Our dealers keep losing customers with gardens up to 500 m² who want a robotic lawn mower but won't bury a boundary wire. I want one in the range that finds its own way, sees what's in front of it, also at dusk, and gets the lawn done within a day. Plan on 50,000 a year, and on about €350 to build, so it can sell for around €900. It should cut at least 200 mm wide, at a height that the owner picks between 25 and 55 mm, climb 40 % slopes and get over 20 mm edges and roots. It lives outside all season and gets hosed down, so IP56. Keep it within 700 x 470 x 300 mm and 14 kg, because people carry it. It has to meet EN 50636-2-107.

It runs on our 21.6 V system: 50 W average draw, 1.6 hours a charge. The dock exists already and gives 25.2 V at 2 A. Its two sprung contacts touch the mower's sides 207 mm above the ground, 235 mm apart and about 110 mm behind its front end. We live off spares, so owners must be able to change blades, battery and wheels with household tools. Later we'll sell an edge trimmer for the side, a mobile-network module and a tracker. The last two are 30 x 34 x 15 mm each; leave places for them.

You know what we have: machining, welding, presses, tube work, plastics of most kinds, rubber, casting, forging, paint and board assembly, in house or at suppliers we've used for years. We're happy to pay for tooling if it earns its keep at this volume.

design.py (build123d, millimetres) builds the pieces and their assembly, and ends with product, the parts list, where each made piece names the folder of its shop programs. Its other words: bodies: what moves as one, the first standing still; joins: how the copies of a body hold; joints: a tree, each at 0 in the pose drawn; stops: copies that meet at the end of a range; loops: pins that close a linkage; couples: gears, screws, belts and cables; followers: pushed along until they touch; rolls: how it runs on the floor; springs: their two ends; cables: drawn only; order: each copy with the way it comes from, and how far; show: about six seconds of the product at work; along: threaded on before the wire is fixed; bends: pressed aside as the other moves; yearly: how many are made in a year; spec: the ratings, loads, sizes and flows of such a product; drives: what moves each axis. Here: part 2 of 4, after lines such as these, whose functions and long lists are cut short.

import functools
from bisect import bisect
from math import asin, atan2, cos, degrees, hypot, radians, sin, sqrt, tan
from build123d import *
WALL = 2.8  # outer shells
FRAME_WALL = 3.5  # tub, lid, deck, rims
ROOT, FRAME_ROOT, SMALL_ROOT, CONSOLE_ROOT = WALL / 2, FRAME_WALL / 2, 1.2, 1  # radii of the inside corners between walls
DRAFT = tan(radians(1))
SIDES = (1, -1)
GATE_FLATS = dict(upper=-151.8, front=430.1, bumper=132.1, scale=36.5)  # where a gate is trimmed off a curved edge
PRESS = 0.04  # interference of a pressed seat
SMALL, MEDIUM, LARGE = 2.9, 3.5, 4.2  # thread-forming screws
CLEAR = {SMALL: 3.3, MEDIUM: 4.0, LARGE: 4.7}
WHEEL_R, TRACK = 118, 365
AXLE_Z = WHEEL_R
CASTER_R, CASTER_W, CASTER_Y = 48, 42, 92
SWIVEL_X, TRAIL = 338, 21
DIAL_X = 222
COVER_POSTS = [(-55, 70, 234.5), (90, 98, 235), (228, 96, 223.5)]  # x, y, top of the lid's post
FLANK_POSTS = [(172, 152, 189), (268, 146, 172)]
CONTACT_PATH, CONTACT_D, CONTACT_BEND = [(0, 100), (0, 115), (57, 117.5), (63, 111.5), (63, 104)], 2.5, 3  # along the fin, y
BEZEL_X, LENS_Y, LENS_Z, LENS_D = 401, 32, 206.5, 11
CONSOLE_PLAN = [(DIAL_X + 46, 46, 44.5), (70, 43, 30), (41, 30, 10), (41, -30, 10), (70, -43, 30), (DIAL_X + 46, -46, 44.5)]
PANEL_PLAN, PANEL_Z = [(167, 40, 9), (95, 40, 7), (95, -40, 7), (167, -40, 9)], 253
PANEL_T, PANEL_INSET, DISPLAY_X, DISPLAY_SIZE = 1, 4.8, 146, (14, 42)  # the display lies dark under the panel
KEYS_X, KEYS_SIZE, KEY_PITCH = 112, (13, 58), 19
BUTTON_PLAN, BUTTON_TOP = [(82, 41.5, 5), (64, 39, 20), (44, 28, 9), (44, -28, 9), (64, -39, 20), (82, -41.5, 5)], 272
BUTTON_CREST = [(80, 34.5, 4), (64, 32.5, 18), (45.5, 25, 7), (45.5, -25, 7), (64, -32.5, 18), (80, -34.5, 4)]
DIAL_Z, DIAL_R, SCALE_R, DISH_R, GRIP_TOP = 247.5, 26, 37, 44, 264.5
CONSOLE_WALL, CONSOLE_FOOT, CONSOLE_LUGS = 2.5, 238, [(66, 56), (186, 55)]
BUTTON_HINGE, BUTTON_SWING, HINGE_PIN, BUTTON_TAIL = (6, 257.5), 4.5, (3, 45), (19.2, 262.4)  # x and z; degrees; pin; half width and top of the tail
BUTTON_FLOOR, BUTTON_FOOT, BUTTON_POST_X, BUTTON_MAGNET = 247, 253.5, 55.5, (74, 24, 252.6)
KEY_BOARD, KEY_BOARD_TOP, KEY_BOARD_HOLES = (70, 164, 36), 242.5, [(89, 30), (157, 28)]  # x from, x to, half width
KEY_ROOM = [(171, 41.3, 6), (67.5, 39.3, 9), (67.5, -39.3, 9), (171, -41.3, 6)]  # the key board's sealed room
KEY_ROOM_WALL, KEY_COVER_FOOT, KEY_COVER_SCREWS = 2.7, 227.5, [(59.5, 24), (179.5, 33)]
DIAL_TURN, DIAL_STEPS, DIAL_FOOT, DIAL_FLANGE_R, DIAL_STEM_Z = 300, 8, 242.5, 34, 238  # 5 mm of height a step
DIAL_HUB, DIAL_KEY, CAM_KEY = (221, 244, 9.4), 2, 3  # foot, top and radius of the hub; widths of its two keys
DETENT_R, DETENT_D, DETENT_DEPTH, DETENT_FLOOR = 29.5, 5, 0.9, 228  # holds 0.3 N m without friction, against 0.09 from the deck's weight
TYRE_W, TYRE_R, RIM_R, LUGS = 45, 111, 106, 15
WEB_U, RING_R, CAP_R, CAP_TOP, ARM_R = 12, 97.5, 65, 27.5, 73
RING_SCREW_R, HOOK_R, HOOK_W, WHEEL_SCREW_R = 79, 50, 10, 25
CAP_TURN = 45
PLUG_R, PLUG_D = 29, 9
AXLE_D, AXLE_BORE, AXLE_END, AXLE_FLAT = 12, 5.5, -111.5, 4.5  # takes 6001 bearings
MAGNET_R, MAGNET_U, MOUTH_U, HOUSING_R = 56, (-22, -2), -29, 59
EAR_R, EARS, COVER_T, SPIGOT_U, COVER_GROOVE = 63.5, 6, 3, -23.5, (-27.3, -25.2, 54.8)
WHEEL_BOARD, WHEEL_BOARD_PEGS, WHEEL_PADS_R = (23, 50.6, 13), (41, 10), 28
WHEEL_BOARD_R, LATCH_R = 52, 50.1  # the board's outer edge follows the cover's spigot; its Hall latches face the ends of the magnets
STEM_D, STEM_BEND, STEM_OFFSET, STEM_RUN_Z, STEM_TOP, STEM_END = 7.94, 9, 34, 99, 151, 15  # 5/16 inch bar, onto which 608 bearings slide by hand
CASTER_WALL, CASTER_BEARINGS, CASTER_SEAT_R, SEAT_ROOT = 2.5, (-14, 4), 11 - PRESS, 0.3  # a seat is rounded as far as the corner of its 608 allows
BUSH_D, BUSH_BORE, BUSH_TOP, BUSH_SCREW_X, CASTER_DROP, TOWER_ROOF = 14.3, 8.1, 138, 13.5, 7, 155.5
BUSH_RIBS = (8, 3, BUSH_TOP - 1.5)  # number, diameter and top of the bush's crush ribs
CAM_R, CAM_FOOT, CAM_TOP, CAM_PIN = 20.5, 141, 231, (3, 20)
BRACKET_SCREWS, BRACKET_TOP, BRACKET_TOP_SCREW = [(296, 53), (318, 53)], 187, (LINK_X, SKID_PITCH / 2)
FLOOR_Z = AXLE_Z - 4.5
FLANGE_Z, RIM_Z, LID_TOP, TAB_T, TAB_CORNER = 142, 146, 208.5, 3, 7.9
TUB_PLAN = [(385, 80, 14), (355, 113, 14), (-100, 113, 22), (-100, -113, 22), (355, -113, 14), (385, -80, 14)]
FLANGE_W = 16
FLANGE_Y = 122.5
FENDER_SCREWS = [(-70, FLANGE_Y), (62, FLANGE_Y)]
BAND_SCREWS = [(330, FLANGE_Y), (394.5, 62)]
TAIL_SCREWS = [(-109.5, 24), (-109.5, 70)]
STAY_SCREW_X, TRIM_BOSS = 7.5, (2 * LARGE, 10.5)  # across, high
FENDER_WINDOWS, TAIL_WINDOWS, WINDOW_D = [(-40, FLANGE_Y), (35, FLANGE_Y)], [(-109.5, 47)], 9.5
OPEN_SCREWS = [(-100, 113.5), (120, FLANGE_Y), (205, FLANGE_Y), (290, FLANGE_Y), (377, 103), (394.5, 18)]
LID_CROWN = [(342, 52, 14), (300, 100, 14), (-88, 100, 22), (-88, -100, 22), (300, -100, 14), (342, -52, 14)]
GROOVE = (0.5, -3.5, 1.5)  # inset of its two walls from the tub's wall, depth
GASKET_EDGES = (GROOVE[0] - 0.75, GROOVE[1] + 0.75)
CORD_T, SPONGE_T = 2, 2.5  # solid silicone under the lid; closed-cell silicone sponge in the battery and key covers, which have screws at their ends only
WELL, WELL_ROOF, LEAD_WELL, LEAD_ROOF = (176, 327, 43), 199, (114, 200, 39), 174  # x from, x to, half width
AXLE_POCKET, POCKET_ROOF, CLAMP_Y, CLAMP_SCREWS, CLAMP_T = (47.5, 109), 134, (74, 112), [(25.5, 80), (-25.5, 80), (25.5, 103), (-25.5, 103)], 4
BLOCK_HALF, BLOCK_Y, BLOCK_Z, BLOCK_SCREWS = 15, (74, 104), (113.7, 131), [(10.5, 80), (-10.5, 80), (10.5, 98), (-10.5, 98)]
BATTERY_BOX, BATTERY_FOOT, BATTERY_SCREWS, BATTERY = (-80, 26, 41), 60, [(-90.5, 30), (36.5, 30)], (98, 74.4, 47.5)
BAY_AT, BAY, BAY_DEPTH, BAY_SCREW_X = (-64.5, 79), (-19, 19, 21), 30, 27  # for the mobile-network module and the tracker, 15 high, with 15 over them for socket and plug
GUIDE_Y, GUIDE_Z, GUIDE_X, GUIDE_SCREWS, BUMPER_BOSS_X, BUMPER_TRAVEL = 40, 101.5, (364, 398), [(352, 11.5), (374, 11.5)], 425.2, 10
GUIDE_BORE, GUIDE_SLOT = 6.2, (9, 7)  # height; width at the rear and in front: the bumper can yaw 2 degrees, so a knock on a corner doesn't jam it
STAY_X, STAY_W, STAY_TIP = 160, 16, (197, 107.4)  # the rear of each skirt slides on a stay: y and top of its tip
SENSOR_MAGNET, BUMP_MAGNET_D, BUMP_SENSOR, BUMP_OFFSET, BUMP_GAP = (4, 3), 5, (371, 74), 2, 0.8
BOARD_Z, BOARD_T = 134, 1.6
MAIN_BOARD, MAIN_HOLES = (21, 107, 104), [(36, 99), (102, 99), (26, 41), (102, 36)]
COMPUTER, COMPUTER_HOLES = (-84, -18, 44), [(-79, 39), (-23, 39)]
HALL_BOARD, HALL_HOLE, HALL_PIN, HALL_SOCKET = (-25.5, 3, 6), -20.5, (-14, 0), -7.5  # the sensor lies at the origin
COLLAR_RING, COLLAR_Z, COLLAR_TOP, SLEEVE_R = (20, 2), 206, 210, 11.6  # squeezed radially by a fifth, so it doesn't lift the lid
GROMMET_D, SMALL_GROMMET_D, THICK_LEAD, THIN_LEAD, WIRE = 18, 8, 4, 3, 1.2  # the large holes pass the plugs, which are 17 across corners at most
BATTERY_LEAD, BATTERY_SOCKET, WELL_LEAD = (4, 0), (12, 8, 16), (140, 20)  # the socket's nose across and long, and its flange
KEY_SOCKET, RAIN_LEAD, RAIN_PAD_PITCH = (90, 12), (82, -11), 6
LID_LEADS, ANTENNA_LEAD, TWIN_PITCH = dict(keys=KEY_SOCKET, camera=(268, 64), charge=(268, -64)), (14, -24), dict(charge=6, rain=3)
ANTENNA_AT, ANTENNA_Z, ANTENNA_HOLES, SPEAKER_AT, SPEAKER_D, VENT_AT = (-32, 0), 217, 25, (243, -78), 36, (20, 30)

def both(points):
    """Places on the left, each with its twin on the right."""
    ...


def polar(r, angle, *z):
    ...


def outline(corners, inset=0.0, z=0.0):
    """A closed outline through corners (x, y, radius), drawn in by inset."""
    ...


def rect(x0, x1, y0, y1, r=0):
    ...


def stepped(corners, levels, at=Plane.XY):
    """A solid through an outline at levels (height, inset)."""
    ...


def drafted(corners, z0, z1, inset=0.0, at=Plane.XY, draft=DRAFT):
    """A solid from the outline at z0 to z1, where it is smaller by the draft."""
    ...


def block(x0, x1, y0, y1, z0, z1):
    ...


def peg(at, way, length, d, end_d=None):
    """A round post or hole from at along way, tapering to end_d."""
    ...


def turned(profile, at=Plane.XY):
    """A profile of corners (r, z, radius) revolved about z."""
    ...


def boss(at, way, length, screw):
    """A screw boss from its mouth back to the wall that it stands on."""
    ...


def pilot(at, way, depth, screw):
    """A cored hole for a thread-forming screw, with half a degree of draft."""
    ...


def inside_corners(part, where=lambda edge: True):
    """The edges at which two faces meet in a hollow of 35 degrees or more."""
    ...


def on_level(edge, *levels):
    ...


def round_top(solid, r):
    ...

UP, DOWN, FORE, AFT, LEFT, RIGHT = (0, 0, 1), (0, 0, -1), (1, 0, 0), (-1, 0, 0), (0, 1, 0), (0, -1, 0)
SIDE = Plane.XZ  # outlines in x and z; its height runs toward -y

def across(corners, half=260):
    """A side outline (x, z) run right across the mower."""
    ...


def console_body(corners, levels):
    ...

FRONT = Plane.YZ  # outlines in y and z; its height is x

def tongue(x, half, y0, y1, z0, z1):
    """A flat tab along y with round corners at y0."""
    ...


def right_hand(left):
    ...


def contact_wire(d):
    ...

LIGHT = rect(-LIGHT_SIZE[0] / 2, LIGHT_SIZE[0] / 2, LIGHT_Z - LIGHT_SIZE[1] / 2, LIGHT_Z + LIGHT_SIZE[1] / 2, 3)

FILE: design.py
# ================================================================ wheel, about its axle, outward up
def make_tyre():
    half = TYRE_W / 2
    lug = Solid.make_loft([outline([(TYRE_R - 3, -5.6), (WHEEL_R - 0.05, -2.6), (WHEEL_R - 0.05, 2.6), (TYRE_R - 3, 5.6)], inset, z) for z, inset in ((0, 0), (half, 0.5))], ruled=True)
    with BuildPart() as tyre:
        add(turned([(RIM_R, -half), (TYRE_R - 1.2, -half, 1), (TYRE_R, 0), (TYRE_R - 1.2, half, 1), (RIM_R - 0.78, half), (RIM_R - 0.8, half - 0.5)]))
        with PolarLocations(0, LUGS, start_angle=90):
            add(lug)
        with PolarLocations(0, LUGS, start_angle=90 + 180 / LUGS):
            add(lug.mirror(Plane.XY))
    return tyre.part


RING_SCREWS = [polar(RING_SCREW_R, 90 * k + CAP_TURN) for k in range(4)]
WHEEL_SCREWS = [polar(WHEEL_SCREW_R, 90 * k + CAP_TURN) for k in range(4)]
WEB_TOP = WEB_U + FRAME_WALL


def make_rim():
    half = TYRE_W / 2
    with BuildPart() as rim:
        add(turned([(18.2, WEB_U), (88.5, WEB_U, 5), (94, half - 3.5, FRAME_ROOT), (RIM_R - 3.8, half - 3.5, FRAME_ROOT), (RIM_R - 3, -half), (RIM_R, -half),
                    (RIM_R - 0.8, half - 0.5), (92.5, half - 0.5, 4), (87, WEB_TOP, FRAME_ROOT), (18.2, WEB_TOP)]))
        with PolarLocations(0, 12, start_angle=0):
            add(stepped([(67, -0.9), (RIM_R - 2, -0.9), (RIM_R - 2, 0.9), (67, 0.9)], [(half - 2, -0.15), (-8, 0.2)])
                & turned([(66, WEB_U + 1), (69, WEB_U - 5), (RIM_R - 1, -7), (RIM_R - 1, half - 2), (93, half - 2), (88, WEB_U + 1)]))
        add([peg((x, y, WEB_U), UP, FRAME_WALL, CLEAR[SMALL]) for x, y in RING_SCREWS] + [peg((x, y, WEB_U), UP, FRAME_WALL, 5.5) for x, y in WHEEL_SCREWS], mode=Mode.SUBTRACT)
        with PolarLocations(0, 4):
            add(block(HOOK_R - 3.2, HOOK_R + 0.1, -HOOK_W / 2 - 0.3, HOOK_W / 2 + 0.3, WEB_U - 1, WEB_TOP + 1), mode=Mode.SUBTRACT)
    return rim.part


RING_U = TYRE_W / 2 - 0.5


def make_ring():
    with BuildPart() as ring:
        add(turned([(CAP_R + 0.5, RING_U - 1), (75, RING_U), (RING_R, RING_U), (RING_R - 0.04, RING_U + 2.2, 1.1), (75, RING_U + 2.4), (CAP_R + 0.7, RING_U + 1.2)]))
        add([boss((x, y, WEB_TOP), UP, RING_U - WEB_TOP + 0.5, SMALL) for x, y in RING_SCREWS])
        add([pilot((x, y, WEB_TOP), UP, 7.4, SMALL) for x, y in RING_SCREWS], mode=Mode.SUBTRACT)
    return ring.part


CROSS = [p for k in range(4) for a in [CAP_TURN + 90 * k] for p in ((*polar(31, a - 45), 7), (*polar(hypot(ARM_R, 17.5), a - 13.5), 7), (*polar(hypot(ARM_R, 17.5), a + 13.5), 7))]
CAP_U = RING_U - 1.5


def make_cap():
    """Its hooks have sloping backs: they take up the tolerances, and let go when it is prised off to reach the wheel screws."""
    hook = stepped([(HOOK_R - 1.6, CAP_U + 1), (HOOK_R - 1.4, WEB_U - 3.5), (HOOK_R - 0.5, WEB_U - 3.5), (HOOK_R + 0.7, WEB_U - 0.9), (HOOK_R + 0.7, WEB_U - 0.6), (HOOK_R, WEB_U + 0.08), (HOOK_R, CAP_U + 1)],
                   [(-HOOK_W / 2, 0), (HOOK_W / 2, 0)], SIDE) & drafted(rect(40, 60, -HOOK_W / 2, HOOK_W / 2), CAP_U + 1.5, WEB_U - 4)
    with BuildPart() as cap:
        add(stepped(CROSS, [(CAP_U, -0.1), (RING_U + 2.9, 0), (CAP_TOP, 3.5)]))
        add(peg((0, 0, CAP_U), UP, 2.2, 2 * CAP_R + 2))
        add(turned([(CAP_R - 0.04, CAP_U - 1), (90, CAP_U - 1), (90, RING_U + 2.4), (CAP_R + 0.04, RING_U + 2.4)]), mode=Mode.SUBTRACT)
        add(stepped(CROSS, [(CAP_U - 1, 2), (RING_U + 1.6, 2.2), (CAP_TOP - 2.2, 4.2)]) & peg((0, 0, CAP_U - 2), UP, 10, 2 * CAP_R - 5, 2 * CAP_R - 6), mode=Mode.SUBTRACT)
        with PolarLocations(0, 4):  # hooks and feet
            add(hook)
            add(drafted(rect(37, 38.6, -5, 5), CAP_U + 0.5, WEB_TOP))
    return cap.part


# ================================================================ caster, about its axle, outward up
PLUGS = [polar(PLUG_R, 5 + 120 * k) for k in range(3)]


def caster_shell():
    half = CASTER_W / 2
    with BuildPart() as shell:
        with BuildSketch(Plane.XZ):
            with BuildLine():
                tread = ThreePointArc((CASTER_R, 0), (CASTER_R - 2, half / 2), (CASTER_R - 7.5, half - 1))
                Polyline(tread @ 1, (CASTER_R - 11, half), (0, half), (0, half - CASTER_WALL), (CASTER_R - 11.5, half - CASTER_WALL), (CASTER_R - 9.5, half - 3.2))
                inner = ThreePointArc((CASTER_R - 9.5, half - 3.2), (CASTER_R - 4.6, half / 2 - 1), (CASTER_R - 2.8, 0))
                Line(inner @ 1, tread @ 0)
            make_face()
        revolve(axis=Axis.Z)
        with PolarLocations(CASTER_R + 2, 18):
            add(peg((0, 0, 0), UP, 12, 6.2, 6.6), mode=Mode.SUBTRACT)
    return shell.part


def hub_root(edge):
    return on_level(edge, CASTER_W / 2 - CASTER_WALL) and edge.length < 100


def make_caster_outer():
    seat = CASTER_BEARINGS[1]
    with BuildPart() as half:
        add(caster_shell())
        add(turned([(CASTER_SEAT_R, seat + 0.5), (11.4, seat), (13.2, seat), (13.5, CASTER_W / 2 - 1), (9.4, CASTER_W / 2 - 1), (9.5, seat + 7), (CASTER_SEAT_R, seat + 7)]))  # seat of a 608 bearing
        add(peg((0, 0, STEM_END + 0.3), UP, CASTER_W / 2 - STEM_END - 1.3, 3, 3.4))  # meets the stem's end, so the wheel can't slide inward
        add([peg((x, y, 0), UP, CASTER_W / 2 - 1, PLUG_D + 3.6, PLUG_D + 4) for x, y in PLUGS])
        fillet(inside_corners(half.part, hub_root), SMALL_ROOT)
        fillet(inside_corners(half.part, lambda edge: on_level(edge, seat + 7)), SEAT_ROOT)
        add([turned([(0, -1), (CLEAR[SMALL] / 2, -1), (CLEAR[SMALL] / 2, 2.5), (PLUG_D / 2 - 0.7, 2.5), (PLUG_D / 2 - 0.55, CASTER_W / 2 - 3), (PLUG_D / 2 - 0.03, CASTER_W / 2 - 3), (PLUG_D / 2 + 0.04, 25), (0, 25)], Pos(x, y)) for x, y in PLUGS], mode=Mode.SUBTRACT)
    return half.part


def make_caster_inner():
    """Drawn with its outer face up, like the other half."""
    half_w, seat = CASTER_W / 2, -CASTER_BEARINGS[0]
    with BuildPart() as half:
        add(caster_shell())
        add(turned([(CASTER_SEAT_R, seat - 6.5), (11.4, seat - 7), (13.2, seat - 7), (13.5, half_w - 1), (5, half_w - 1), (5, seat + 1), (9.5, seat + 1), (9.5, seat), (CASTER_SEAT_R, seat)]))
        add([peg((0, 0, half_w - 4), UP, 5, 18), peg((0, 0, 0), UP, 25, 10)], mode=Mode.SUBTRACT)  # lip seal 8 x 18 x 4
        add([boss((x, -y, 0), UP, half_w - 1, SMALL) for x, y in PLUGS])
        fillet(inside_corners(half.part, hub_root), SMALL_ROOT)
        fillet(inside_corners(half.part, lambda edge: on_level(edge, seat)), SEAT_ROOT)
        add([pilot((x, -y, 0), UP, half_w - 3, SMALL) for x, y in PLUGS], mode=Mode.SUBTRACT)
        add(turned([(CASTER_R - 4.15, -2), (CASTER_R - 3, -2), (CASTER_R - 2.95, 0), (CASTER_R - 2, 0), (CASTER_R - 3.5, 9.5), (CASTER_R - 4.35, 9.5)]))  # locating lip
    return half.part


def make_caster_plug():
    with BuildPart() as plug:
        add(turned([(0, 0), (PLUG_D / 2 - 0.3, 0), (PLUG_D / 2 + 0.2, -0.35), (PLUG_D / 2 + 0.2, -2.4), (PLUG_D / 2 - 0.3, -3), (PLUG_D / 2 - 1.6, -3), (PLUG_D / 2 - 1.7, -1.5), (0, -1.5)]))
    return plug.part


def stem_corners(side):
    """The stem's path from its top to the end of its axle; it passes the wheel on the inner side."""
    y = -side * STEM_OFFSET
    return [(0, 0, STEM_TOP), (0, 0, STEM_RUN_Z), (0, y, STEM_RUN_Z), (TRAIL, y, CASTER_R), (TRAIL, side * STEM_END, CASTER_R)]


def caster_stem(side):
    with BuildPart() as stem:
        with BuildLine() as path:
            FilletPolyline(*stem_corners(side), radius=STEM_BEND)
        with BuildSketch(Plane.XY.offset(STEM_TOP)):
            Circle(STEM_D / 2)
        sweep(path=path.line)
        chamfer([e for f in stem.faces().filter_by(GeomType.PLANE) for e in f.edges()], 0.5)
    return stem.part


def make_left_stem():
    return caster_stem(1)


def make_right_stem():
    return caster_stem(-1)


def tower_d(z):
    """The bore of a caster's tower."""
    return BUSH_D - 1.02 * DRAFT * (z - FLOOR_Z)


def bush_moulding(bore):
    """The bush with a cored hole that widens upward from bore."""
    foot, (ribs, rib, rib_top) = FLOOR_Z - TAB_T, BUSH_RIBS
    with BuildPart() as bush:
        add(drafted(rect(-BUSH_SCREW_X - 6, BUSH_SCREW_X + 6, -9, 9, 7), FLOOR_Z, foot))
        add(turned([(0, FLOOR_Z), (BUSH_D / 2 - 0.1, FLOOR_Z), (tower_d(BUSH_TOP - 0.5) / 2 - 0.1, BUSH_TOP - 0.5), (tower_d(BUSH_TOP) / 2 - 0.6, BUSH_TOP), (0, BUSH_TOP)]))
        add([peg((*polar((BUSH_D - rib) / 2 + PRESS, 360 * (k + 0.5) / ribs), FLOOR_Z), UP, rib_top - FLOOR_Z, rib, rib - BUSH_D + tower_d(rib_top)) for k in range(ribs)])
        add(turned([(0, foot), (bore / 2 + 1, foot), (bore / 2, foot + 1), (bore / 2 + 0.24, BUSH_TOP), (0, BUSH_TOP)]), mode=Mode.SUBTRACT)
        add([peg((s * BUSH_SCREW_X, 0, FLOOR_Z), DOWN, TAB_T, CLEAR[MEDIUM]) for s in SIDES], mode=Mode.SUBTRACT)
    return bush.part


BUSH_CORE = BUSH_BORE - 0.8


def make_caster_bush():
    """Crush ribs take up the play in its tower. It is bored straight, so that the stem bears on its whole length."""
    with BuildPart() as bush:
        add(bush_moulding(BUSH_CORE))
        add(peg((0, 0, BUSH_TOP), DOWN, BUSH_TOP - FLOOR_Z + TAB_T, BUSH_BORE), mode=Mode.SUBTRACT)
    return bush.part


STEM_CAP_Z = BUSH_TOP + CASTER_DROP + 1


def make_stem_cap():
    """Holds the lift magnet on the stem, and is its thrust pad. The tower's roof keeps it on, whatever its fit."""
    grip, pocket, high = STEM_D / 2 - 0.04, SENSOR_MAGNET[0] / 2 + 0.1, SENSOR_MAGNET[1]
    with BuildPart() as cap:
        add(turned([(grip + 0.4, STEM_CAP_Z), (6.1, STEM_CAP_Z), (5.9, TOWER_ROOF - 2), (3, TOWER_ROOF), (0, TOWER_ROOF), (0, STEM_TOP + high), (pocket, STEM_TOP + high), (pocket, STEM_TOP), (grip, STEM_TOP), (grip, STEM_CAP_Z + 0.4)]))
    return cap.part


# ================================================================ console
DIAL = Pos(DIAL_X, 0)
DETENT_AT = (DIAL_X - DETENT_R, 0)
DETENT_Z = DIAL_FOOT + DETENT_DEPTH - DETENT_D / 2
KEYS = rect(KEYS_X - KEYS_SIZE[0] / 2, KEYS_X + KEYS_SIZE[0] / 2, -KEYS_SIZE[1] / 2, KEYS_SIZE[1] / 2, 5)
DISPLAY = rect(DISPLAY_X - DISPLAY_SIZE[0] / 2, DISPLAY_X + DISPLAY_SIZE[0] / 2, -DISPLAY_SIZE[1] / 2, DISPLAY_SIZE[1] / 2, 1)
SCALE_Z = DIAL_Z - 2.2
STOP_LUG = (17, 21.4, 9)  # radii and half angle of the dial's stop lug


def sector(r0, r1, a0, a1, z0, z1):
    return Rot(0, 0, a0) * Solid.revolve(Face(Plane.XZ * outline(rect(r0, r1, z0, z1))), a1 - a0, Axis.Z)


def console_block(depth):
    """The console as a solid, less depth all round: button floor, sunk panel and dial dish."""
    foot = CONSOLE_FOOT - 0.4 * depth
    body = console_body(CONSOLE_PLAN, [(-32, depth - 0.1), (-depth, depth + 0.3)]) & block(0, 300, -60, 60, foot, 280)
    step = across([(20, BUTTON_FLOOR - depth), (BUTTON_PLAN[0][0] + 1 + depth, BUTTON_FLOOR - depth), (BUTTON_PLAN[0][0] + 1.5 + depth, 280), (20, 280)], 70)
    panel = stepped(PANEL_PLAN, [(PANEL_Z - PANEL_T - depth, PANEL_INSET - 0.25 - 0.9 * depth), (PANEL_Z - 0.6 * depth, PANEL_INSET - 0.3 - 0.95 * depth), (PANEL_Z + 11, -0.6 - 1.08 * depth)])
    seat, floor = DIAL_FOOT - 0.05 - depth, CONSOLE_FOOT + CONSOLE_WALL - 0.5 - depth
    dish = turned([(0, floor), (22 + depth, floor), (22.2 + depth, seat), (DIAL_FLANGE_R + 0.5 + depth, seat), (DIAL_FLANGE_R + 0.6 + depth, SCALE_Z - depth),
                   (SCALE_R + 0.15 + depth, SCALE_Z - depth), (SCALE_R + 0.2 + depth, DIAL_Z - 0.8 - 0.4 * depth), (DISH_R + 1.3 * depth, 257), (0, 257)], DIAL)
    return body - step - panel - dish


BUTTON_POST_Z = BUTTON_FLOOR - CONSOLE_WALL + 0.5
HINGE_SEAT = HINGE_PIN[0] - 0.02  # no tighter, or the polycarbonate crazes


def hinge_hole(d):
    return peg((BUTTON_HINGE[0], -HINGE_PIN[1], BUTTON_HINGE[1]), LEFT, 2 * HINGE_PIN[1], d)

def hinge_fork():
    """Two cheeks and their web, behind the console, between which the button's tail swings."""
    (x, z), half, root = BUTTON_HINGE, BUTTON_TAIL[0], CONSOLE_PLAN[2][0] + 1.3
    side = across([(x - 6, CONSOLE_FOOT), (root, CONSOLE_FOOT), (root - 0.1, BUTTON_FLOOR - 0.5), (x + 5, z + 5, 4), (x - 5.5, z + 5, 5)], 40)
    cheek = side & drafted(rect(x - 9, root + 3, half - 0.1, half + 3.3), CONSOLE_FOOT, z + 6)
    return [cheek, cheek.mirror(Plane.XZ), side & block(x - 9, root + 3, -half - 1, half + 1, CONSOLE_FOOT, CONSOLE_FOOT + 2)]


def make_console():
    """The button's floor is closed over the key board, and drains off its open sides and rear."""
    lugs = [tongue(x, 9, -y - 6, -38, CONSOLE_FOOT, CONSOLE_FOOT + TAB_T) - console_body(CONSOLE_PLAN, [(-34, 1.3), (0, 1.3)]) for x, y in CONSOLE_LUGS]
    floor, (front, rear) = CONSOLE_FOOT + CONSOLE_WALL - 0.5, (corner[0] for corner in KEY_ROOM[:2])
    room_wall = drafted(rect(rear, front, -60, 60), CONSOLE_FOOT, BUTTON_TOP, -KEY_ROOM_WALL, draft=-0.6 * DRAFT) - drafted(KEY_ROOM, CONSOLE_FOOT - 1, BUTTON_TOP + 1, draft=0.6 * DRAFT)
    seat = lambda edge: on_level(edge, PANEL_Z - PANEL_T, SCALE_Z, DIAL_FOOT - 0.05)  # of the panel, the scale and the dial
    round_panel = lambda at: PANEL_PLAN[1][0] - 2 < at.X < PANEL_PLAN[0][0] and abs(at.Y) < PANEL_PLAN[0][1] + 1
    with BuildPart() as console:
        add(console_block(0))
        add(console_block(CONSOLE_WALL - 0.5), mode=Mode.SUBTRACT)
        fillet(inside_corners(console.part, lambda edge: edge.center().Z > DIAL_FOOT and not (seat(edge) or round_panel(edge.center()))), CONSOLE_ROOT)
        add(lugs + [lug.mirror(Plane.XZ) for lug in lugs])
        add(hinge_fork())
        add(room_wall & console_block(1))
        across_or_fork = lambda edge: edge.length > 35 and (abs(edge.center().Y) < 1 and rear < edge.center().X < front + 5 or edge.center().X < CONSOLE_PLAN[2][0] + 1)
        fillet(inside_corners(console.part, lambda edge: across_or_fork(edge) and not seat(edge)), CONSOLE_ROOT)
        add(Compound([boss((x, y, z), UP, 22, SMALL) for z, places in ((KEY_BOARD_TOP, KEY_BOARD_HOLES), (CONSOLE_FOOT, KEY_COVER_SCREWS)) for x, y in both(places)]) & console_block(1))
        add(peg((*DETENT_AT, DETENT_FLOOR - 2), UP, DIAL_FOOT - DETENT_FLOOR + 1, DETENT_D + 3.4, DETENT_D + 3.8))
        add(DIAL * sector(STOP_LUG[0], 23, 90 + STOP_LUG[2], 450 - DIAL_TURN - STOP_LUG[2], floor - 0.5, DIAL_FOOT - 0.3))
        add([peg((x, y, CONSOLE_FOOT), UP, TAB_T, CLEAR[MEDIUM]) for x, y in both(CONSOLE_LUGS)], mode=Mode.SUBTRACT)
        add([hinge_hole(HINGE_SEAT), stepped(rect(BUTTON_POST_X - 5.4, BUTTON_POST_X + 4.2, -4, 4, 3.9), [(BUTTON_POST_Z, 0), (BUTTON_FLOOR, 0)])], mode=Mode.SUBTRACT)
        add([pilot((x, y, KEY_BOARD_TOP), UP, 8.6 if x > PANEL_PLAN[1][0] else 17, SMALL) for x, y in both(KEY_BOARD_HOLES)], mode=Mode.SUBTRACT)
        add([pilot((x, y, CONSOLE_FOOT), UP, 14 if x > front else 7.4, SMALL) for x, y in both(KEY_COVER_SCREWS)], mode=Mode.SUBTRACT)
        add([peg((*DETENT_AT, DETENT_FLOOR), UP, 15, DETENT_D + 0.1, DETENT_D + 0.38), peg((*DETENT_AT, DETENT_FLOOR - 3), UP, 4, 2), peg((DIAL_X, 0, floor - 3), UP, 4, 14.1)], mode=Mode.SUBTRACT)
        add([stepped(opening, [(PANEL_Z - 4, 0), (PANEL_Z, 0)]) for opening in (KEYS, DISPLAY)], mode=Mode.SUBTRACT)
    return console.part


KEY_FLANGE_Z = CONSOLE_FOOT - TAB_T


def make_key_cover():
    """Shuts the key board's room from below."""
    ears = [drafted(rect(x - 4.5 - 6 * (x > KEYS_X), x + 4.5 + 6 * (x < KEYS_X), y - 5, y + 5, 4), CONSOLE_FOOT, KEY_FLANGE_Z) for x, y in both(KEY_COVER_SCREWS)]
    with BuildPart() as cover:
        add(stepped(KEY_ROOM, [(KEY_COVER_FOOT, 1.8), (KEY_COVER_FOOT + 1.6, 0.2), (KEY_FLANGE_Z, 0)]))
        add([drafted(KEY_ROOM, CONSOLE_FOOT, KEY_FLANGE_Z, -5.5), *ears])
        add(stepped(KEY_ROOM, [(KEY_COVER_FOOT + FRAME_WALL, 2.9), (CONSOLE_FOOT + 1, 2.7)]), mode=Mode.SUBTRACT)
        fillet(inside_corners(cover.part, lambda edge: on_level(edge, KEY_COVER_FOOT + FRAME_WALL)), ROOT)
        add(seal_ring(KEY_ROOM, GROOVE[0], GROOVE[1], CONSOLE_FOOT - GROOVE[2], CONSOLE_FOOT + 1), mode=Mode.SUBTRACT)
        add([peg((x, y, KEY_FLANGE_Z), UP, TAB_T, CLEAR[SMALL]) for x, y in both(KEY_COVER_SCREWS)], mode=Mode.SUBTRACT)
        add([peg((*at, KEY_COVER_FOOT), UP, FRAME_WALL, d) for at, d in ((KEY_SOCKET, GROMMET_D), (RAIN_LEAD, SMALL_GROMMET_D))], mode=Mode.SUBTRACT)
    return cover.part


def make_key_gasket():
    return gasket(KEY_ROOM, CONSOLE_FOOT, SPONGE_T)


def make_panel():
    """Smoked sheet, stuck into the console with sealing adhesive."""
    with BuildPart() as panel:
        add(stepped(PANEL_PLAN, [(0, PANEL_INSET), (PANEL_T, PANEL_INSET)]))
        add(stepped(KEYS, [(0, 0), (PANEL_T, 0)]), mode=Mode.SUBTRACT)
    return panel.part


KEY_TOP = KEY_BOARD_TOP + 5  # 6 x 6 x 5 tactile switches


def make_keypad():
    under = PANEL_Z - PANEL_T - CONSOLE_WALL + 0.5
    with BuildPart() as pad:
        add(stepped(KEYS, [(KEY_BOARD_TOP - 0.7, -2.2), (under, -2)]))  # its skirt stands on the key board, and presses its shoulder shut under the console
        add(stepped(KEYS, [(KEY_BOARD_TOP - 1, -0.7), (under - 1, -0.5)]), mode=Mode.SUBTRACT)
        add(stepped(KEYS, [(under, -0.25), (PANEL_Z + 0.2, -0.25), (PANEL_Z + 0.6, 0.6)]))  # tight in its opening all round
        add([peg((KEYS_X, k * KEY_PITCH, KEY_TOP + 0.2), UP, under - KEY_TOP - 1, 4) for k in (-1, 0, 1)])
        add([block(KEYS_X - 4, KEYS_X + 4, s * KEY_PITCH / 2 - 0.6, s * KEY_PITCH / 2 + 0.6, PANEL_Z + 0.2, PANEL_Z + 1) for s in SIDES], mode=Mode.SUBTRACT)
    return pad.part


BUTTON_ROOF = BUTTON_TOP - 2.4


def button_body(depth):
    """Upright below, then wide facets at the ends and a rounded front edge up to the flat crest. With depth, the hollow in it."""
    levels = [(BUTTON_PLAN, depth, BUTTON_FOOT - depth), (BUTTON_PLAN, 0.4 + depth, BUTTON_TOP - 7.5 - 0.4 * depth)]
    levels += [(BUTTON_CREST, depth, BUTTON_ROOF)] if depth else [(BUTTON_CREST, 0, BUTTON_TOP - 1.5), (BUTTON_CREST, 2.2, BUTTON_TOP)]
    return Solid.make_loft([outline(*level) for level in levels], ruled=True)


def make_stop_button():
    """It swings on a long tail, so it goes down wherever it is pressed, until the magnets' posts meet the floor."""
    (half, top), rear, root = BUTTON_TAIL, BUTTON_HINGE[0] - 5.5, BUTTON_PLAN[2][0]
    with BuildPart() as button:
        add(button_body(0))
        add(drafted(rect(rear, root + 2, -half, half), BUTTON_FOOT, top))  # hidden by the top cover
        add([round_top(button_body(2.4), SMALL_ROOT), drafted(rect(rear + 2.2, root, 2.6 - half, half - 2.6), BUTTON_FOOT - 1, top - 2.2)], mode=Mode.SUBTRACT)
        add(peg((BUTTON_POST_X, 0, BUTTON_POST_Z), UP, BUTTON_ROOF - BUTTON_POST_Z + 0.7, 6.9, 7.4))
        fillet(inside_corners(button.part, lambda edge: edge.center().X < root + 1 or edge.geom_type == GeomType.CIRCLE and edge.is_closed), CONSOLE_ROOT)  # in and round the tail, and the post's root
        add([peg(at, UP, BUTTON_ROOF - at[2] + 0.7, 7, 7.35) for at in both([BUTTON_MAGNET])])
        add([pilot((BUTTON_POST_X, 0, BUTTON_POST_Z), UP, BUTTON_ROOF - BUTTON_POST_Z - 0.5, MEDIUM), hinge_hole(HINGE_PIN[0] + 0.2)], mode=Mode.SUBTRACT)
        add([hole for at in both([BUTTON_MAGNET]) for hole in (peg(at, UP, SENSOR_MAGNET[1], SENSOR_MAGNET[0] + 0.15), peg(at, UP, BUTTON_ROOF - at[2], 3.2, 2.85))], mode=Mode.SUBTRACT)
    return button.part


def make_dial():
    grip = rect(-22, 22, -7.5, 7.5, 3)
    with BuildPart() as dial:
        add(turned([(0, DIAL_FOOT), (DIAL_FLANGE_R, DIAL_FOOT), (DIAL_FLANGE_R, SCALE_Z - 0.2), (DIAL_R, SCALE_Z - 0.2), (DIAL_R, DIAL_Z - 0.4), (DIAL_R - 0.5, DIAL_Z), (0, DIAL_Z)]))
        add(stepped(grip, [(DIAL_Z - 0.5, -1.6), (DIAL_Z + 1, -0.2), (DIAL_Z + 3, 0.5), (GRIP_TOP - 1.2, 2.4), (GRIP_TOP, 3.4)]))
        add([stepped(grip, [(DIAL_FOOT - 1, 2.2), (DIAL_Z + 3, 2.7), (GRIP_TOP - 2.2, 4.6)]), peg((0, 0, DIAL_FOOT), UP, 2.4, 48, 47.6)], mode=Mode.SUBTRACT)
        add(block(12, 17, -0.6, 0.6, GRIP_TOP - 0.4, GRIP_TOP + 1), mode=Mode.SUBTRACT)  # the pointer
        add(peg((0, 0, DIAL_STEM_Z), UP, GRIP_TOP - DIAL_STEM_Z - 1.5, 2 * MEDIUM, 2 * MEDIUM + 0.55))
        add(stepped(rect(-DIAL_KEY / 2, DIAL_KEY / 2, 0, 5.4), [(DIAL_STEM_Z + 1, 0.05), (GRIP_TOP - 6, -0.2)]))  # the key, on one side only
        add(stepped(rect(-DIAL_KEY / 2, DIAL_KEY / 2, -5.4, 0), [(DIAL_HUB[1] + 1, -0.02), (GRIP_TOP - 6, -0.2)]))
        add(Solid.make_loft([outline([polar(r, 90 + a) for r, a in ((STOP_LUG[0], -STOP_LUG[2]), (STOP_LUG[1], -STOP_LUG[2]), (STOP_LUG[1], STOP_LUG[2]), (STOP_LUG[0], STOP_LUG[2]))], inset, z)
                             for z, inset in ((DIAL_FOOT - 1.8, 0.05), (DIAL_FOOT + 3, -0.03))], ruled=True))
        add(pilot((0, 0, DIAL_STEM_Z), UP, GRIP_TOP - DIAL_STEM_Z - 2.5, MEDIUM), mode=Mode.SUBTRACT)
        with PolarLocations(DETENT_R, DIAL_STEPS + 1, start_angle=180, angular_range=DIAL_TURN, endpoint=True):
            add(Solid.make_sphere(DETENT_D / 2 + 0.6, Plane((0, 0, DETENT_Z - 0.6))), mode=Mode.SUBTRACT)
    return dial.part


def make_dial_hub():
    """Keeps the dial in the console, and plugs onto the cam in one position only."""
    (foot, top, r), web, shoulder, rib = DIAL_HUB, DIAL_STEM_Z - TAB_T, CONSOLE_FOOT - 0.1, CAM_KEY / 2 - 0.1
    with BuildPart() as hub:
        add(turned([(8.2, foot), (r + 0.15, foot), (r - 0.15, shoulder), (6.95, shoulder), (6.85, top - 0.5), (6.4, top), (4.2, top), (3.75, top - 0.5), (3.65, DIAL_STEM_Z),
                    (CLEAR[MEDIUM] / 2, DIAL_STEM_Z), (CLEAR[MEDIUM] / 2, web), (7.05, web), (7.2, foot + 1)]))
        add(stepped(rect(-rib, rib, 4.8, 8), [(foot + 1.5, 0.6), (foot + 3, 0.05), (web + 0.5, -0.07)]))
        add(stepped(rect(-DIAL_KEY / 2, DIAL_KEY / 2, 0, 9), [(DIAL_STEM_Z + 0.5, -0.05), (top - 1, -0.1), (top + 0.2, -0.7)]), mode=Mode.SUBTRACT)
    return hub.part


def make_scale_ring():
    with BuildPart() as ring:
        add(turned([(DIAL_R + 0.4, SCALE_Z), (SCALE_R, SCALE_Z), (SCALE_R, DIAL_Z - 0.6), (SCALE_R - 0.5, DIAL_Z - 0.2), (DIAL_R + 0.4, DIAL_Z - 0.2)]))
        with PolarLocations(0, DIAL_STEPS + 1, start_angle=-DIAL_TURN, angular_range=DIAL_TURN, endpoint=True):  # 20 to 60 mm
            add(block(DIAL_R + 2.5, SCALE_R - 3, -0.5, 0.5, DIAL_Z - 0.6, DIAL_Z), mode=Mode.SUBTRACT)
        add(block(GATE_FLATS["scale"], SCALE_R, -10, 10, SCALE_Z, DIAL_Z), mode=Mode.SUBTRACT)
    return ring.part


def make_left_contact():
    """A staple of round wire in the edge of the fin; its long leg takes the lead inside."""
    with BuildPart() as contact:
        add(contact_wire(CONTACT_D))
    return contact.part


def make_right_contact():
    return right_hand(make_left_contact())


ELECTRODE = [(0, -12), (0.8, -12), (1, -11.7), (1, 0), (1.9, 0), (1.9, 0.6), (1.2, 1.2), (0, 1.3)]


def make_electrode():
    with BuildPart() as pin:
        add(turned(ELECTRODE))
    return pin.part


def make_light_window():
    with BuildPart() as window:
        add(stepped(LIGHT, [(BEZEL_X - WALL + 0.3, 0.08), (BEZEL_X - 1.2, 0.08)], FRONT))
        add(stepped(LIGHT, [(BEZEL_X - WALL - 0.9, -1.3), (BEZEL_X - WALL + 0.3, -1.3)], FRONT))
    return window.part


# ================================================================ tub and lid
FLOOR_TOP = FLOOR_Z + FRAME_WALL
LID_SCREWS = both(TAIL_WINDOWS + FENDER_WINDOWS + OPEN_SCREWS)
TRIM_SCREWS = dict(fender=both(FENDER_SCREWS), tail=both(TAIL_SCREWS), band=both(BAND_SCREWS), stay=both([(STAY_X + s * STAY_SCREW_X, FLANGE_Y) for s in SIDES]))
TRIM_BOSSES = [at for places in TRIM_SCREWS.values() for at in places]
LID_DOWELS = both(FENDER_SCREWS[1:])  # the two bosses that locate the lid: one in a close round hole, the other in a slot that points at it
DOWEL_HOLE, BOSS_HOLE = TRIM_BOSS[0] + 0.2, TRIM_BOSS[0] + 1.4
BUSH_SCREWS = both([(SWIVEL_X + s * BUSH_SCREW_X, CASTER_Y) for s in SIDES])
GUIDE_SCREW_AT = both([(x, GUIDE_Y + s * y) for x, y in GUIDE_SCREWS for s in SIDES])
BAY_SCREWS = both([(BAY_AT[0] + s * BAY_SCREW_X, BAY_AT[1]) for s in SIDES])
AXLE_LEAD_Y = AXLE_POCKET[0] + 12
# the Hall boards: over each caster stem, and over the magnet in each arm of the bumper
HALL_PLACES = ([Pos(SWIVEL_X, s * CASTER_Y, TOWER_ROOF + 2.5) * Rot(0, 0, 90 * s) for s in SIDES] + [Pos(x, y, FLOOR_TOP) for x, y in both([BUMP_SENSOR])])
FLOOR_LEADS = [(*WELL_LEAD, LEAD_ROOF), *((0, s * AXLE_LEAD_Y, POCKET_ROOF) for s in SIDES)]
BAY_LEADS = both([(*BAY_AT, FLOOR_Z + BAY_DEPTH)])  # a socket in the roof of each bay


def span(sizes, r):
    return rect(sizes[0], sizes[1], -sizes[2], sizes[2], r)


def floor_rooms(wall):
    """What is open from below: the deck's well, the bays, the caster towers, the axle saddles and the pockets for their blocks and leads; with wall, their outside."""
    z = FLOOR_Z + (1 if wall else -1)
    inner, outer = AXLE_POCKET  # the pocket's outer wall is the tub's own
    saddle = stepped([(-6.15, z), (-6, AXLE_Z), (6, AXLE_Z), (6.15, z)], [(2 - outer, 0), (-7 - outer, 0)], SIDE) + (peg((0, outer - 2, AXLE_Z), LEFT, 9, AXLE_D) & block(-20, 20, 0, 130, AXLE_Z, 140))
    room = lambda plan, roof: round_top(drafted(plan, z, roof, -wall), FRAME_ROOT + 0.6 * wall)
    pocket = room(rect(-BLOCK_HALF - 0.8, BLOCK_HALF + 0.8, inner, outer + 2 * wall, 2.5), POCKET_ROOF + wall) & block(-30, 30, 0, outer + 2, 100, 150)
    tower = peg((SWIVEL_X, CASTER_Y, z), UP, TOWER_ROOF + min(wall, 2.5) - z, tower_d(z) + 2 * wall, tower_d(TOWER_ROOF + min(wall, 2.5)) + 2 * wall)
    left = [pocket, *[saddle] * (not wall), Pos(*BAY_AT) * room(span(BAY, 6), FLOOR_Z + BAY_DEPTH + wall), round_top(tower, FRAME_ROOT)]
    return [room(span(WELL, 10), WELL_ROOF + min(wall, TAB_T)), room(span(LEAD_WELL, 24), LEAD_ROOF + wall), *left, *(part.mirror(Plane.XZ) for part in left)]


def blind_bosses():
    """x, y, screw and depth of the bosses that take screws from below."""
    return ([(x, y, LARGE, 14) for x, y in both(CLAMP_SCREWS + BRACKET_SCREWS)] + [(x, y, LARGE, 10.5) for x, y in both(BATTERY_SCREWS)]
            + [(x, y, MEDIUM, 11) for x, y in BUSH_SCREWS + GUIDE_SCREW_AT + BAY_SCREWS])


def seal_ring(corners, inner, outer, z0, z1):
    return stepped(corners, [(z0, outer), (z1, outer)]) - stepped(corners, [(z0 - 1, inner), (z1 + 1, inner)])


SPEAKER_EAR = (24, 7.5, 1.5)  # reach of the screws, height over the floor, thickness
SPEAKER_SEAL, SPEAKER_GAP = (35.6, 30, 1.5), 1  # foam ring: outside, inside, thickness; squeezed by a third
SPEAKER_SCREWS = [(SPEAKER_AT[0], SPEAKER_AT[1] + s * SPEAKER_EAR[0], FLOOR_TOP + SPEAKER_EAR[1]) for s in SIDES]


def make_tub():
    inside = stepped(TUB_PLAN, [(FLOOR_TOP, FRAME_WALL + 0.55), (RIM_Z + 1, FRAME_WALL)])
    ribs = [(x - 1, x + 1, -111, 111) for x in (-50, 52, 88)] + [(x - 1, x + 1, s * 41, s * 111) for x in (160,) for s in SIDES]
    ribs += [(x - 1, x + 1, s * 44.5, s * 111) for x in (215, 270) for s in SIDES] + [(-98, 112, -15, -13), (-98, 112, 13, 15), (328.5, 383, -1, 1)]
    hall = [((p * Pos(HALL_HOLE, 0)).position, (p * Pos(*HALL_PIN)).position) for p in HALL_PLACES]
    boards, (trim_d, trim_high), cone = both(MAIN_HOLES + COMPUTER_HOLES), TRIM_BOSS, SPEAKER_D / 2
    with BuildPart() as tub:
        add(stepped(TUB_PLAN, [(FLOOR_Z, 2.5), (FLOOR_Z + 2, 0.55), (FLANGE_Z, 0)]))
        add(drafted(TUB_PLAN, RIM_Z, FLANGE_Z, -FLANGE_W))
        add(inside, mode=Mode.SUBTRACT)
        add(floor_rooms(FRAME_WALL))
        fillet(inside_corners(tub.part, lambda edge: edge.center().Z > FLOOR_TOP + 1), FRAME_ROOT + 0.25)
        fillet(inside_corners(tub.part), FRAME_ROOT)
        add([drafted(rect(*sorted(r[:2]), *sorted(r[2:])), FLOOR_TOP - 0.5, FLOOR_TOP + 7) for r in ribs])
        add([peg((x, y, FLOOR_TOP - 1), UP, depth + 0.5, 2 * screw + 0.4, 2 * screw) for x, y, screw, depth in blind_bosses()])
        add([drafted(rect(SWIVEL_X - BUSH_SCREW_X, SWIVEL_X + BUSH_SCREW_X, s * CASTER_Y - 1.8, s * CASTER_Y + 1.8), FLOOR_TOP - 1, FLOOR_TOP + 10) for s in SIDES])
        add([boss((x, y, BOARD_Z), DOWN, BOARD_Z - FLOOR_TOP + 1, SMALL) for x, y in boards])
        add([boss(hole, DOWN, hole.Z - FLOOR_TOP + 1, SMALL) for hole, _ in hall[:2]] + [peg((hole.X, hole.Y, FLOOR_TOP - 1), DOWN, 9.5, 6.2, 5.8) for hole, _ in hall[2:]])
        add([drafted(rect(pin.X - 1.1, pin.X + 1.1, pin.Y - 4.5, pin.Y + 4.5), FLOOR_TOP - 1, pin.Z, -0.3, draft=DRAFT / 1.9) for _, pin in hall[:2]])
        add([peg(pin - Vector(0, 0, 0.5), UP, 2.5, 1.8) for _, pin in hall])
        add([turned([(0, RIM_Z), (trim_d / 2, RIM_Z), (trim_d / 2 - 0.15, RIM_Z + trim_high - 1), (trim_d / 2 - 1.1, RIM_Z + trim_high), (0, RIM_Z + trim_high)], Pos(*at)) for at in TRIM_BOSSES])
        add(turned([(cone + 0.15, -0.5), (cone + 0.2, 2.5), (cone + 0.6, 3), (cone + 1.8, 3), (cone + 2, -0.5)], Pos(*SPEAKER_AT, FLOOR_TOP)))  # the speaker faces down, so no water stands on it
        add([boss(at, DOWN, SPEAKER_EAR[1] + 1, SMALL) for at in SPEAKER_SCREWS])
        add(floor_rooms(0), mode=Mode.SUBTRACT)
        for x, y in both([BRACKET_TOP_SCREW]):  # the head of the link bracket is braced to the well's front wall
            add([boss((x, y, BRACKET_TOP), UP, WELL_ROOF - BRACKET_TOP + 1, LARGE), drafted(rect(x, WELL[1], y - 1.3, y + 1.3), WELL_ROOF + 1, BRACKET_TOP + 0.5)])
            add(pilot((x, y, BRACKET_TOP), UP, WELL_ROOF - BRACKET_TOP, LARGE), mode=Mode.SUBTRACT)
        add([pilot((x, y, FLANGE_Z), UP, 11.5, LARGE) for x, y in TRIM_BOSSES] + [pilot(at, DOWN, 9, SMALL) for at in SPEAKER_SCREWS], mode=Mode.SUBTRACT)
        add([peg(Vector(*SPEAKER_AT, FLOOR_Z) + at, UP, FRAME_WALL, 6) for at in [(0, 0), *(polar(10, 60 * k) for k in range(6))]], mode=Mode.SUBTRACT)
        add(turned([(7.15, WELL_ROOF - 6), (9.8, WELL_ROOF - 6), (10, WELL_ROOF + 1), (SLEEVE_R - 0.2, WELL_ROOF + 1), (SLEEVE_R - 0.3, COLLAR_Z), (COLLAR_RING[0] / 2 + 0.02, COLLAR_Z),
                    (COLLAR_RING[0] / 2 - 0.02, COLLAR_TOP - 0.6), (COLLAR_RING[0] / 2 - 0.6, COLLAR_TOP), (7.15, COLLAR_TOP)], DIAL))  # the cam's bearing, and the seat of the lid's O-ring
        add(peg((DIAL_X, 0, WELL_ROOF - 7), UP, COLLAR_TOP - WELL_ROOF + 8, 14.9, 14.55), mode=Mode.SUBTRACT)
        add(seal_ring(TUB_PLAN, GROOVE[0], GROOVE[1], RIM_Z - GROOVE[2], RIM_Z + 1), mode=Mode.SUBTRACT)
        add([peg((x, y, FLANGE_Z), UP, RIM_Z - FLANGE_Z, CLEAR[LARGE]) for x, y in LID_SCREWS] + [peg(at, UP, FRAME_WALL, GROMMET_D) for at in FLOOR_LEADS], mode=Mode.SUBTRACT)
        add([peg(at, UP, FRAME_WALL, BATTERY_SOCKET[0]) for at in ((*BATTERY_LEAD, FLOOR_Z), *BAY_LEADS)], mode=Mode.SUBTRACT)
        add([pilot((x, y, FLOOR_Z), UP, depth, screw) for x, y, screw, depth in blind_bosses()] + [pilot((x, y, BOARD_Z), DOWN, BOARD_Z - FLOOR_TOP, SMALL) for x, y in boards], mode=Mode.SUBTRACT)
        add([pilot(hole, DOWN, depth, SMALL) for (hole, _), depth in zip(hall, (10, 10, 8.7, 8.7))] + [peg((hole.X, hole.Y, FLOOR_Z), UP, hole.Z - FLOOR_Z - 12, 3.6, 2.9) for hole, _ in hall[:2]], mode=Mode.SUBTRACT)
    return tub.part


def gasket(corners, z, high):
    """A cord in its groove, at its free height."""
    with BuildPart() as cord:
        add(seal_ring(corners, *GASKET_EDGES, z - GROOVE[2], z - GROOVE[2] + high))
    return cord.part


def make_lid_gasket():
    return gasket(TUB_PLAN, RIM_Z, CORD_T)


def lid_dome(depth):
    return Solid.make_loft([outline(TUB_PLAN, 1.1 * depth - 0.3 * bool(depth), RIM_Z - 0.3 * depth), outline(LID_CROWN, 0.8 * depth, LID_TOP - 3 - 0.5 * depth), outline(LID_CROWN, 3.5 + 0.45 * depth, LID_TOP - depth)], ruled=True)


ANTENNA_SCREWS = [(ANTENNA_AT[0] + a * ANTENNA_HOLES, ANTENNA_AT[1] + b * ANTENNA_HOLES) for a in SIDES for b in SIDES]


def make_lid():
    posts = [(x, y, 168, z) for x, y, z in both(COVER_POSTS)]
    flanks = [(x, y, RIM_Z, z) for x, y, z in both(FLANK_POSTS)]
    arms = [tongue(x, 18, -y - 13, -125, RIM_Z, RIM_Z + FRAME_WALL) for x, y, _ in FLANK_POSTS]
    ribs = [(x - 1.1, x + 1.1, -110, 110) for x in (-40, 28, 72, 108)] + [(-100, 310, y - 1.1, y + 1.1) for y in (-48, 48)]
    roof, lip = LID_TOP - FRAME_WALL, CAM_PIN[1] / 2 + 0.6  # it lifts off over the cam's pin
    with BuildPart() as lid:
        add(drafted(TUB_PLAN, RIM_Z, RIM_Z + FRAME_WALL, -FLANGE_W))
        add([lid_dome(0), *arms, *(arm.mirror(Plane.XZ) for arm in arms)])
        fillet(inside_corners(lid.part, lambda edge: on_level(edge, RIM_Z + FRAME_WALL)), FRAME_ROOT)
        add([peg((x, y, z1), DOWN, z1 - z0, 13.4, 13.4 + 2 * DRAFT * (z1 - z0)) for x, y, z0, z1 in posts + flanks])
        add([peg((x, y, RIM_Z + 1), UP, 14.5, 2 * LARGE + 0.4, 2 * LARGE) for x, y in LID_SCREWS])
        add([boss((x, y, ANTENNA_Z), DOWN, ANTENNA_Z - LID_TOP + 1, SMALL) for x, y in ANTENNA_SCREWS])
        add(turned([(0, LID_TOP - 1), (SLEEVE_R + 2.8, LID_TOP - 1), (SLEEVE_R + 2.6, COLLAR_TOP + 3, 1.5), (0, COLLAR_TOP + 3)], DIAL))
        add(lid_dome(FRAME_WALL), mode=Mode.SUBTRACT)
        add(turned([(0, roof), (SLEEVE_R + 0.6, roof), (SLEEVE_R + 0.03, roof + 1), (SLEEVE_R - 0.03, COLLAR_TOP + 0.5), (lip, COLLAR_TOP + 0.5), (lip, COLLAR_TOP + 4), (0, COLLAR_TOP + 4)], DIAL), mode=Mode.SUBTRACT)
        add([drafted(rect(*rib), roof + 1, roof - 7) & lid_dome(FRAME_WALL / 2) for rib in ribs])
        add([peg((x, y, z1 - TAB_T), DOWN, z1 - TAB_T - z0, 8.4, 8.4 + 2 * DRAFT * (z1 - z0)) for x, y, z0, z1 in posts + flanks], mode=Mode.SUBTRACT)
        add([peg((x, y, z1), DOWN, TAB_T, CLEAR[MEDIUM]) for x, y, _, z1 in posts + flanks], mode=Mode.SUBTRACT)
        add([pilot((x, y, RIM_Z), UP, 13, LARGE) for x, y in LID_SCREWS] + [pilot((x, y, ANTENNA_Z), DOWN, 9, SMALL) for x, y in ANTENNA_SCREWS], mode=Mode.SUBTRACT)
        add([peg((*at, roof), UP, FRAME_WALL, d) for d, places in ((GROMMET_D, LID_LEADS.values()), (SMALL_GROMMET_D, (ANTENNA_LEAD, VENT_AT))) for at in places], mode=Mode.SUBTRACT)
        add([peg((*at, RIM_Z), UP, FRAME_WALL, DOWEL_HOLE if at in LID_DOWELS else BOSS_HOLE) for at in TRIM_BOSSES], mode=Mode.SUBTRACT)
        with BuildSketch(Plane.XY.offset(RIM_Z)), Locations(LID_DOWELS[1]):
            SlotOverall(BOSS_HOLE, DOWEL_HOLE, rotation=90)
        extrude(amount=FRAME_WALL, mode=Mode.SUBTRACT)
    return lid.part


def make_battery_cover():
    plan, flange_z = span(BATTERY_BOX, 8), FLOOR_Z - 4
    with BuildPart() as cover:
        add(stepped(plan, [(BATTERY_FOOT, 2.5), (BATTERY_FOOT + 1.6, 0.9), (flange_z, 0)]))
        add(drafted(span((BATTERY_BOX[0] - 17, BATTERY_BOX[1] + 17, BATTERY_BOX[2] + 6.5), 12), FLOOR_Z, flange_z))
        add(stepped(plan, [(BATTERY_FOOT + FRAME_WALL, 3.6), (FLOOR_Z + 1, 2.7)]), mode=Mode.SUBTRACT)
        fillet(inside_corners(cover.part), ROOT)
        add(seal_ring(plan, GROOVE[0], GROOVE[1], FLOOR_Z - GROOVE[2], FLOOR_Z + 1), mode=Mode.SUBTRACT)
        add([peg((x, y, flange_z), UP, 4, CLEAR[LARGE]) for x, y in both(BATTERY_SCREWS)], mode=Mode.SUBTRACT)
    return cover.part


def make_battery_gasket():
    return gasket(span(BATTERY_BOX, 8), FLOOR_Z, SPONGE_T)

def make_bay_cover():
    """About the middle of its bay; a lip locates it there."""
    with BuildPart() as cover:
        add(drafted(span((-BAY_SCREW_X - 5, BAY_SCREW_X + 5, BAY[2] + 5), 11), FLOOR_Z, FLOOR_Z - TAB_T))
        add(stepped(span(BAY, 6), [(FLOOR_Z, 0.25), (FLOOR_Z + 2.5, 0.3), (FLOOR_Z + 3, 0.7)]))
        add(drafted(span(BAY, 6), FLOOR_Z + 3.5, FLOOR_Z, 2), mode=Mode.SUBTRACT)
        add([peg((s * BAY_SCREW_X, 0, FLOOR_Z), DOWN, TAB_T, CLEAR[MEDIUM]) for s in SIDES], mode=Mode.SUBTRACT)
    return cover.part


PAD_SIZE, PAD_CORNER = (24, 56, 3.5), 3  # foam, squeezed by 30 %


def make_speaker_gasket():
    with BuildPart() as ring:
        with BuildSketch():
            Circle(SPEAKER_SEAL[0] / 2)
            Circle(SPEAKER_SEAL[1] / 2, mode=Mode.SUBTRACT)
        extrude(amount=SPEAKER_SEAL[2])
    return ring.part


def make_battery_pad():
    with BuildPart() as pad:
        with BuildSketch():
            RectangleRounded(*PAD_SIZE[:2], PAD_CORNER)
        extrude(amount=PAD_SIZE[2])
    return pad.part


CLAMP_SIZE = (62, CLAMP_Y[1] - CLAMP_Y[0], 4)
CLAMP_HOLES = [(x, y - sum(CLAMP_Y) / 2, d) for d, places in ((CLEAR[LARGE], CLAMP_SCREWS), (4.5, BLOCK_SCREWS)) for x, y in places]


def make_axle_clamp():
    with BuildPart() as plate:
        with BuildSketch():
            RectangleRounded(*CLAMP_SIZE)
            for x, y, d in CLAMP_HOLES:
                with Locations((x, y)):
                    Circle(d / 2, mode=Mode.SUBTRACT)
        extrude(amount=CLAMP_T)
    return plate.part


BLOCK_L, BLOCK_FOOT, BLOCK_TOP, SADDLE_R = BLOCK_Y[1] - BLOCK_Y[0], BLOCK_Z[0] - AXLE_Z, BLOCK_Z[1] - AXLE_Z, AXLE_D / 2
BLOCK_SIDE = [(SADDLE_R - 0.1, SADDLE_R - 0.015, SADDLE_R), (SADDLE_R + 0.3, BLOCK_FOOT, 0.5), (BLOCK_HALF, BLOCK_FOOT, 1), (BLOCK_HALF, BLOCK_TOP, 1)]
BLOCK_SECTION = BLOCK_SIDE + [(-x, y, r) for x, y, r in BLOCK_SIDE[::-1]]  # an extrusion, about the axle
BLOCK_HOLES = [(x, BLOCK_FOOT, y - sum(BLOCK_Y) / 2) for x, y in BLOCK_SCREWS]


def make_axle_block():
    """Along the axle, y up."""
    with BuildPart() as cap:
        extrude(Face(outline(BLOCK_SECTION)), amount=BLOCK_L / 2, both=True)
        add([peg(at, LEFT, BLOCK_TOP - BLOCK_FOOT, 4) for at in BLOCK_HOLES], mode=Mode.SUBTRACT)
    return cap.part


def make_skirt_stay():
    """About its own middle plane: a tab under the tub's flange, and a T that reaches down and out into the skirt."""
    (tip, top), root, knee = STAY_TIP, TUB_PLAN[1][1] + 0.3, FLANGE_Y + 8
    run = [(root, FLANGE_Z), (knee, FLANGE_Z), (tip - 16, top), (tip, top)]
    plate = stepped([*run, (tip, top - TAB_T), (tip - 17, top - TAB_T), (knee - 1, FLANGE_Z - TAB_T), (root, FLANGE_Z - TAB_T)], [(-20, 0), (20, 0)], FRONT)
    half, tab = STAY_W / 2, STAY_SCREW_X + 6.5
    plan = [(tab, root - 1), (tab, knee - 1.5), (half, knee + 6), (half, tip + 1)]
    web = [(root + 0.3, FLANGE_Z - 1), (knee - 0.5, FLANGE_Z - 1), (tip - 16.5, top - 1), (tip - 13, top - 1), (tip - 14, top - 8), (root + 0.8, FLOOR_Z + 4)]
    with BuildPart() as stay:
        add(plate & stepped(plan + [(-x, y) for x, y in plan[::-1]], [(90, 0), (150, 0)]))
        add(stepped(web, [(-3, 0), (3, 0)], FRONT) & drafted(rect(-1.5, 1.5, 100, 200), FLANGE_Z, 95, draft=0.6 * DRAFT))
        fillet(inside_corners(stay.part, lambda edge: edge.length > 20), ROOT)
        add(stepped([(root - 1, FLANGE_Z + 1), (root - 1, FLANGE_Z - 2.5), (root + 2.5, FLANGE_Z + 1)], [(-20, 0), (20, 0)], FRONT), mode=Mode.SUBTRACT)  # clears the root of the flange
        add([peg((s * STAY_SCREW_X, FLANGE_Y, FLANGE_Z), DOWN, TAB_T, CLEAR[LARGE]) for s in SIDES], mode=Mode.SUBTRACT)
    return stay.part


def guide_slot(x0, x1):
    """The flared bore of a bumper guide, run on from x0 to x1."""
    (rear, front), (wide, narrow) = GUIDE_X, GUIDE_SLOT
    half = lambda x: (wide + (narrow - wide) * (x - rear) / (front - rear)) / 2
    return Solid.make_loft([FRONT * outline(rect(-half(x), half(x), GUIDE_Z - GUIDE_BORE / 2, GUIDE_Z + GUIDE_BORE / 2, 3), 0, x) for x in (x0, x1)], ruled=True)


def make_bumper_guide():
    """About the line of its pin, at the height that it has in the mower."""
    top, rear, front = FLOOR_Z - TAB_T, *GUIDE_X
    with BuildPart() as guide:
        add(drafted([(346, 17, 4), (346, -17, 4), (384, -17, 4), (BUMPER_BOSS_X - BUMPER_TRAVEL, -6, 2), (BUMPER_BOSS_X - BUMPER_TRAVEL, 6, 2), (384, 17, 4)], FLOOR_Z, top))
        add(stepped([(7.3, top + 0.5), (7, GUIDE_Z - 6.6, 6), (-7, GUIDE_Z - 6.6, 6), (-7.3, top + 0.5)], [(rear, 0), (front, 0)], FRONT))
        add(guide_slot(rear, front), mode=Mode.SUBTRACT)
        add(drafted(rect(rear + 2.5, front - 2.5, -4.5, 4.5, 1), FLOOR_Z + 0.1, GUIDE_Z + 5.2), mode=Mode.SUBTRACT)
        add([peg((x, s * y, top), UP, TAB_T, CLEAR[MEDIUM]) for x, y in GUIDE_SCREWS for s in SIDES], mode=Mode.SUBTRACT)
    return guide.part


def circuit_board(plan, holes):
    with BuildPart() as board:
        add(stepped(plan, [(0, 0), (BOARD_T, 0)]))
        add([peg((x, y, 0), UP, BOARD_T, d) for x, y, d in holes], mode=Mode.SUBTRACT)
    return board.part


BOARDS = dict(main=(span(MAIN_BOARD, 3), [(*p, 3.2) for p in both(MAIN_HOLES)]), key=(span(KEY_BOARD, 3), [(*p, 3.2) for p in both(KEY_BOARD_HOLES)]),
              hall=(span(HALL_BOARD, 1), [(HALL_HOLE, 0, 3.2), (*HALL_PIN, 2)]), wheel=([*span(WHEEL_BOARD, 2), (WHEEL_BOARD_R + 0.7, 0, WHEEL_BOARD_R)], [(*at, 2) for at in both([WHEEL_BOARD_PEGS])]))


def make_main_board():
    return circuit_board(*BOARDS["main"])


def make_key_board():
    return circuit_board(*BOARDS["key"])


def make_hall_board():
    return circuit_board(*BOARDS["hall"])


def make_wheel_board():
    return circuit_board(*BOARDS["wheel"])


# ================================================================ hub motor
CLAMP_U = (CLAMP_Y[0] - TRACK / 2 - 0.1, CLAMP_Y[1] - TRACK / 2 + 0.1)
EAR_AT = [polar(EAR_R, 360 / EARS * k) for k in range(EARS)]
EAR = [(HOUSING_R - 1.5, -4.4, 0), (EAR_R + 4.3, -4.4, 4.3), (EAR_R + 4.3, 4.4, 4.3), (HOUSING_R - 1.5, 4.4, 0)]
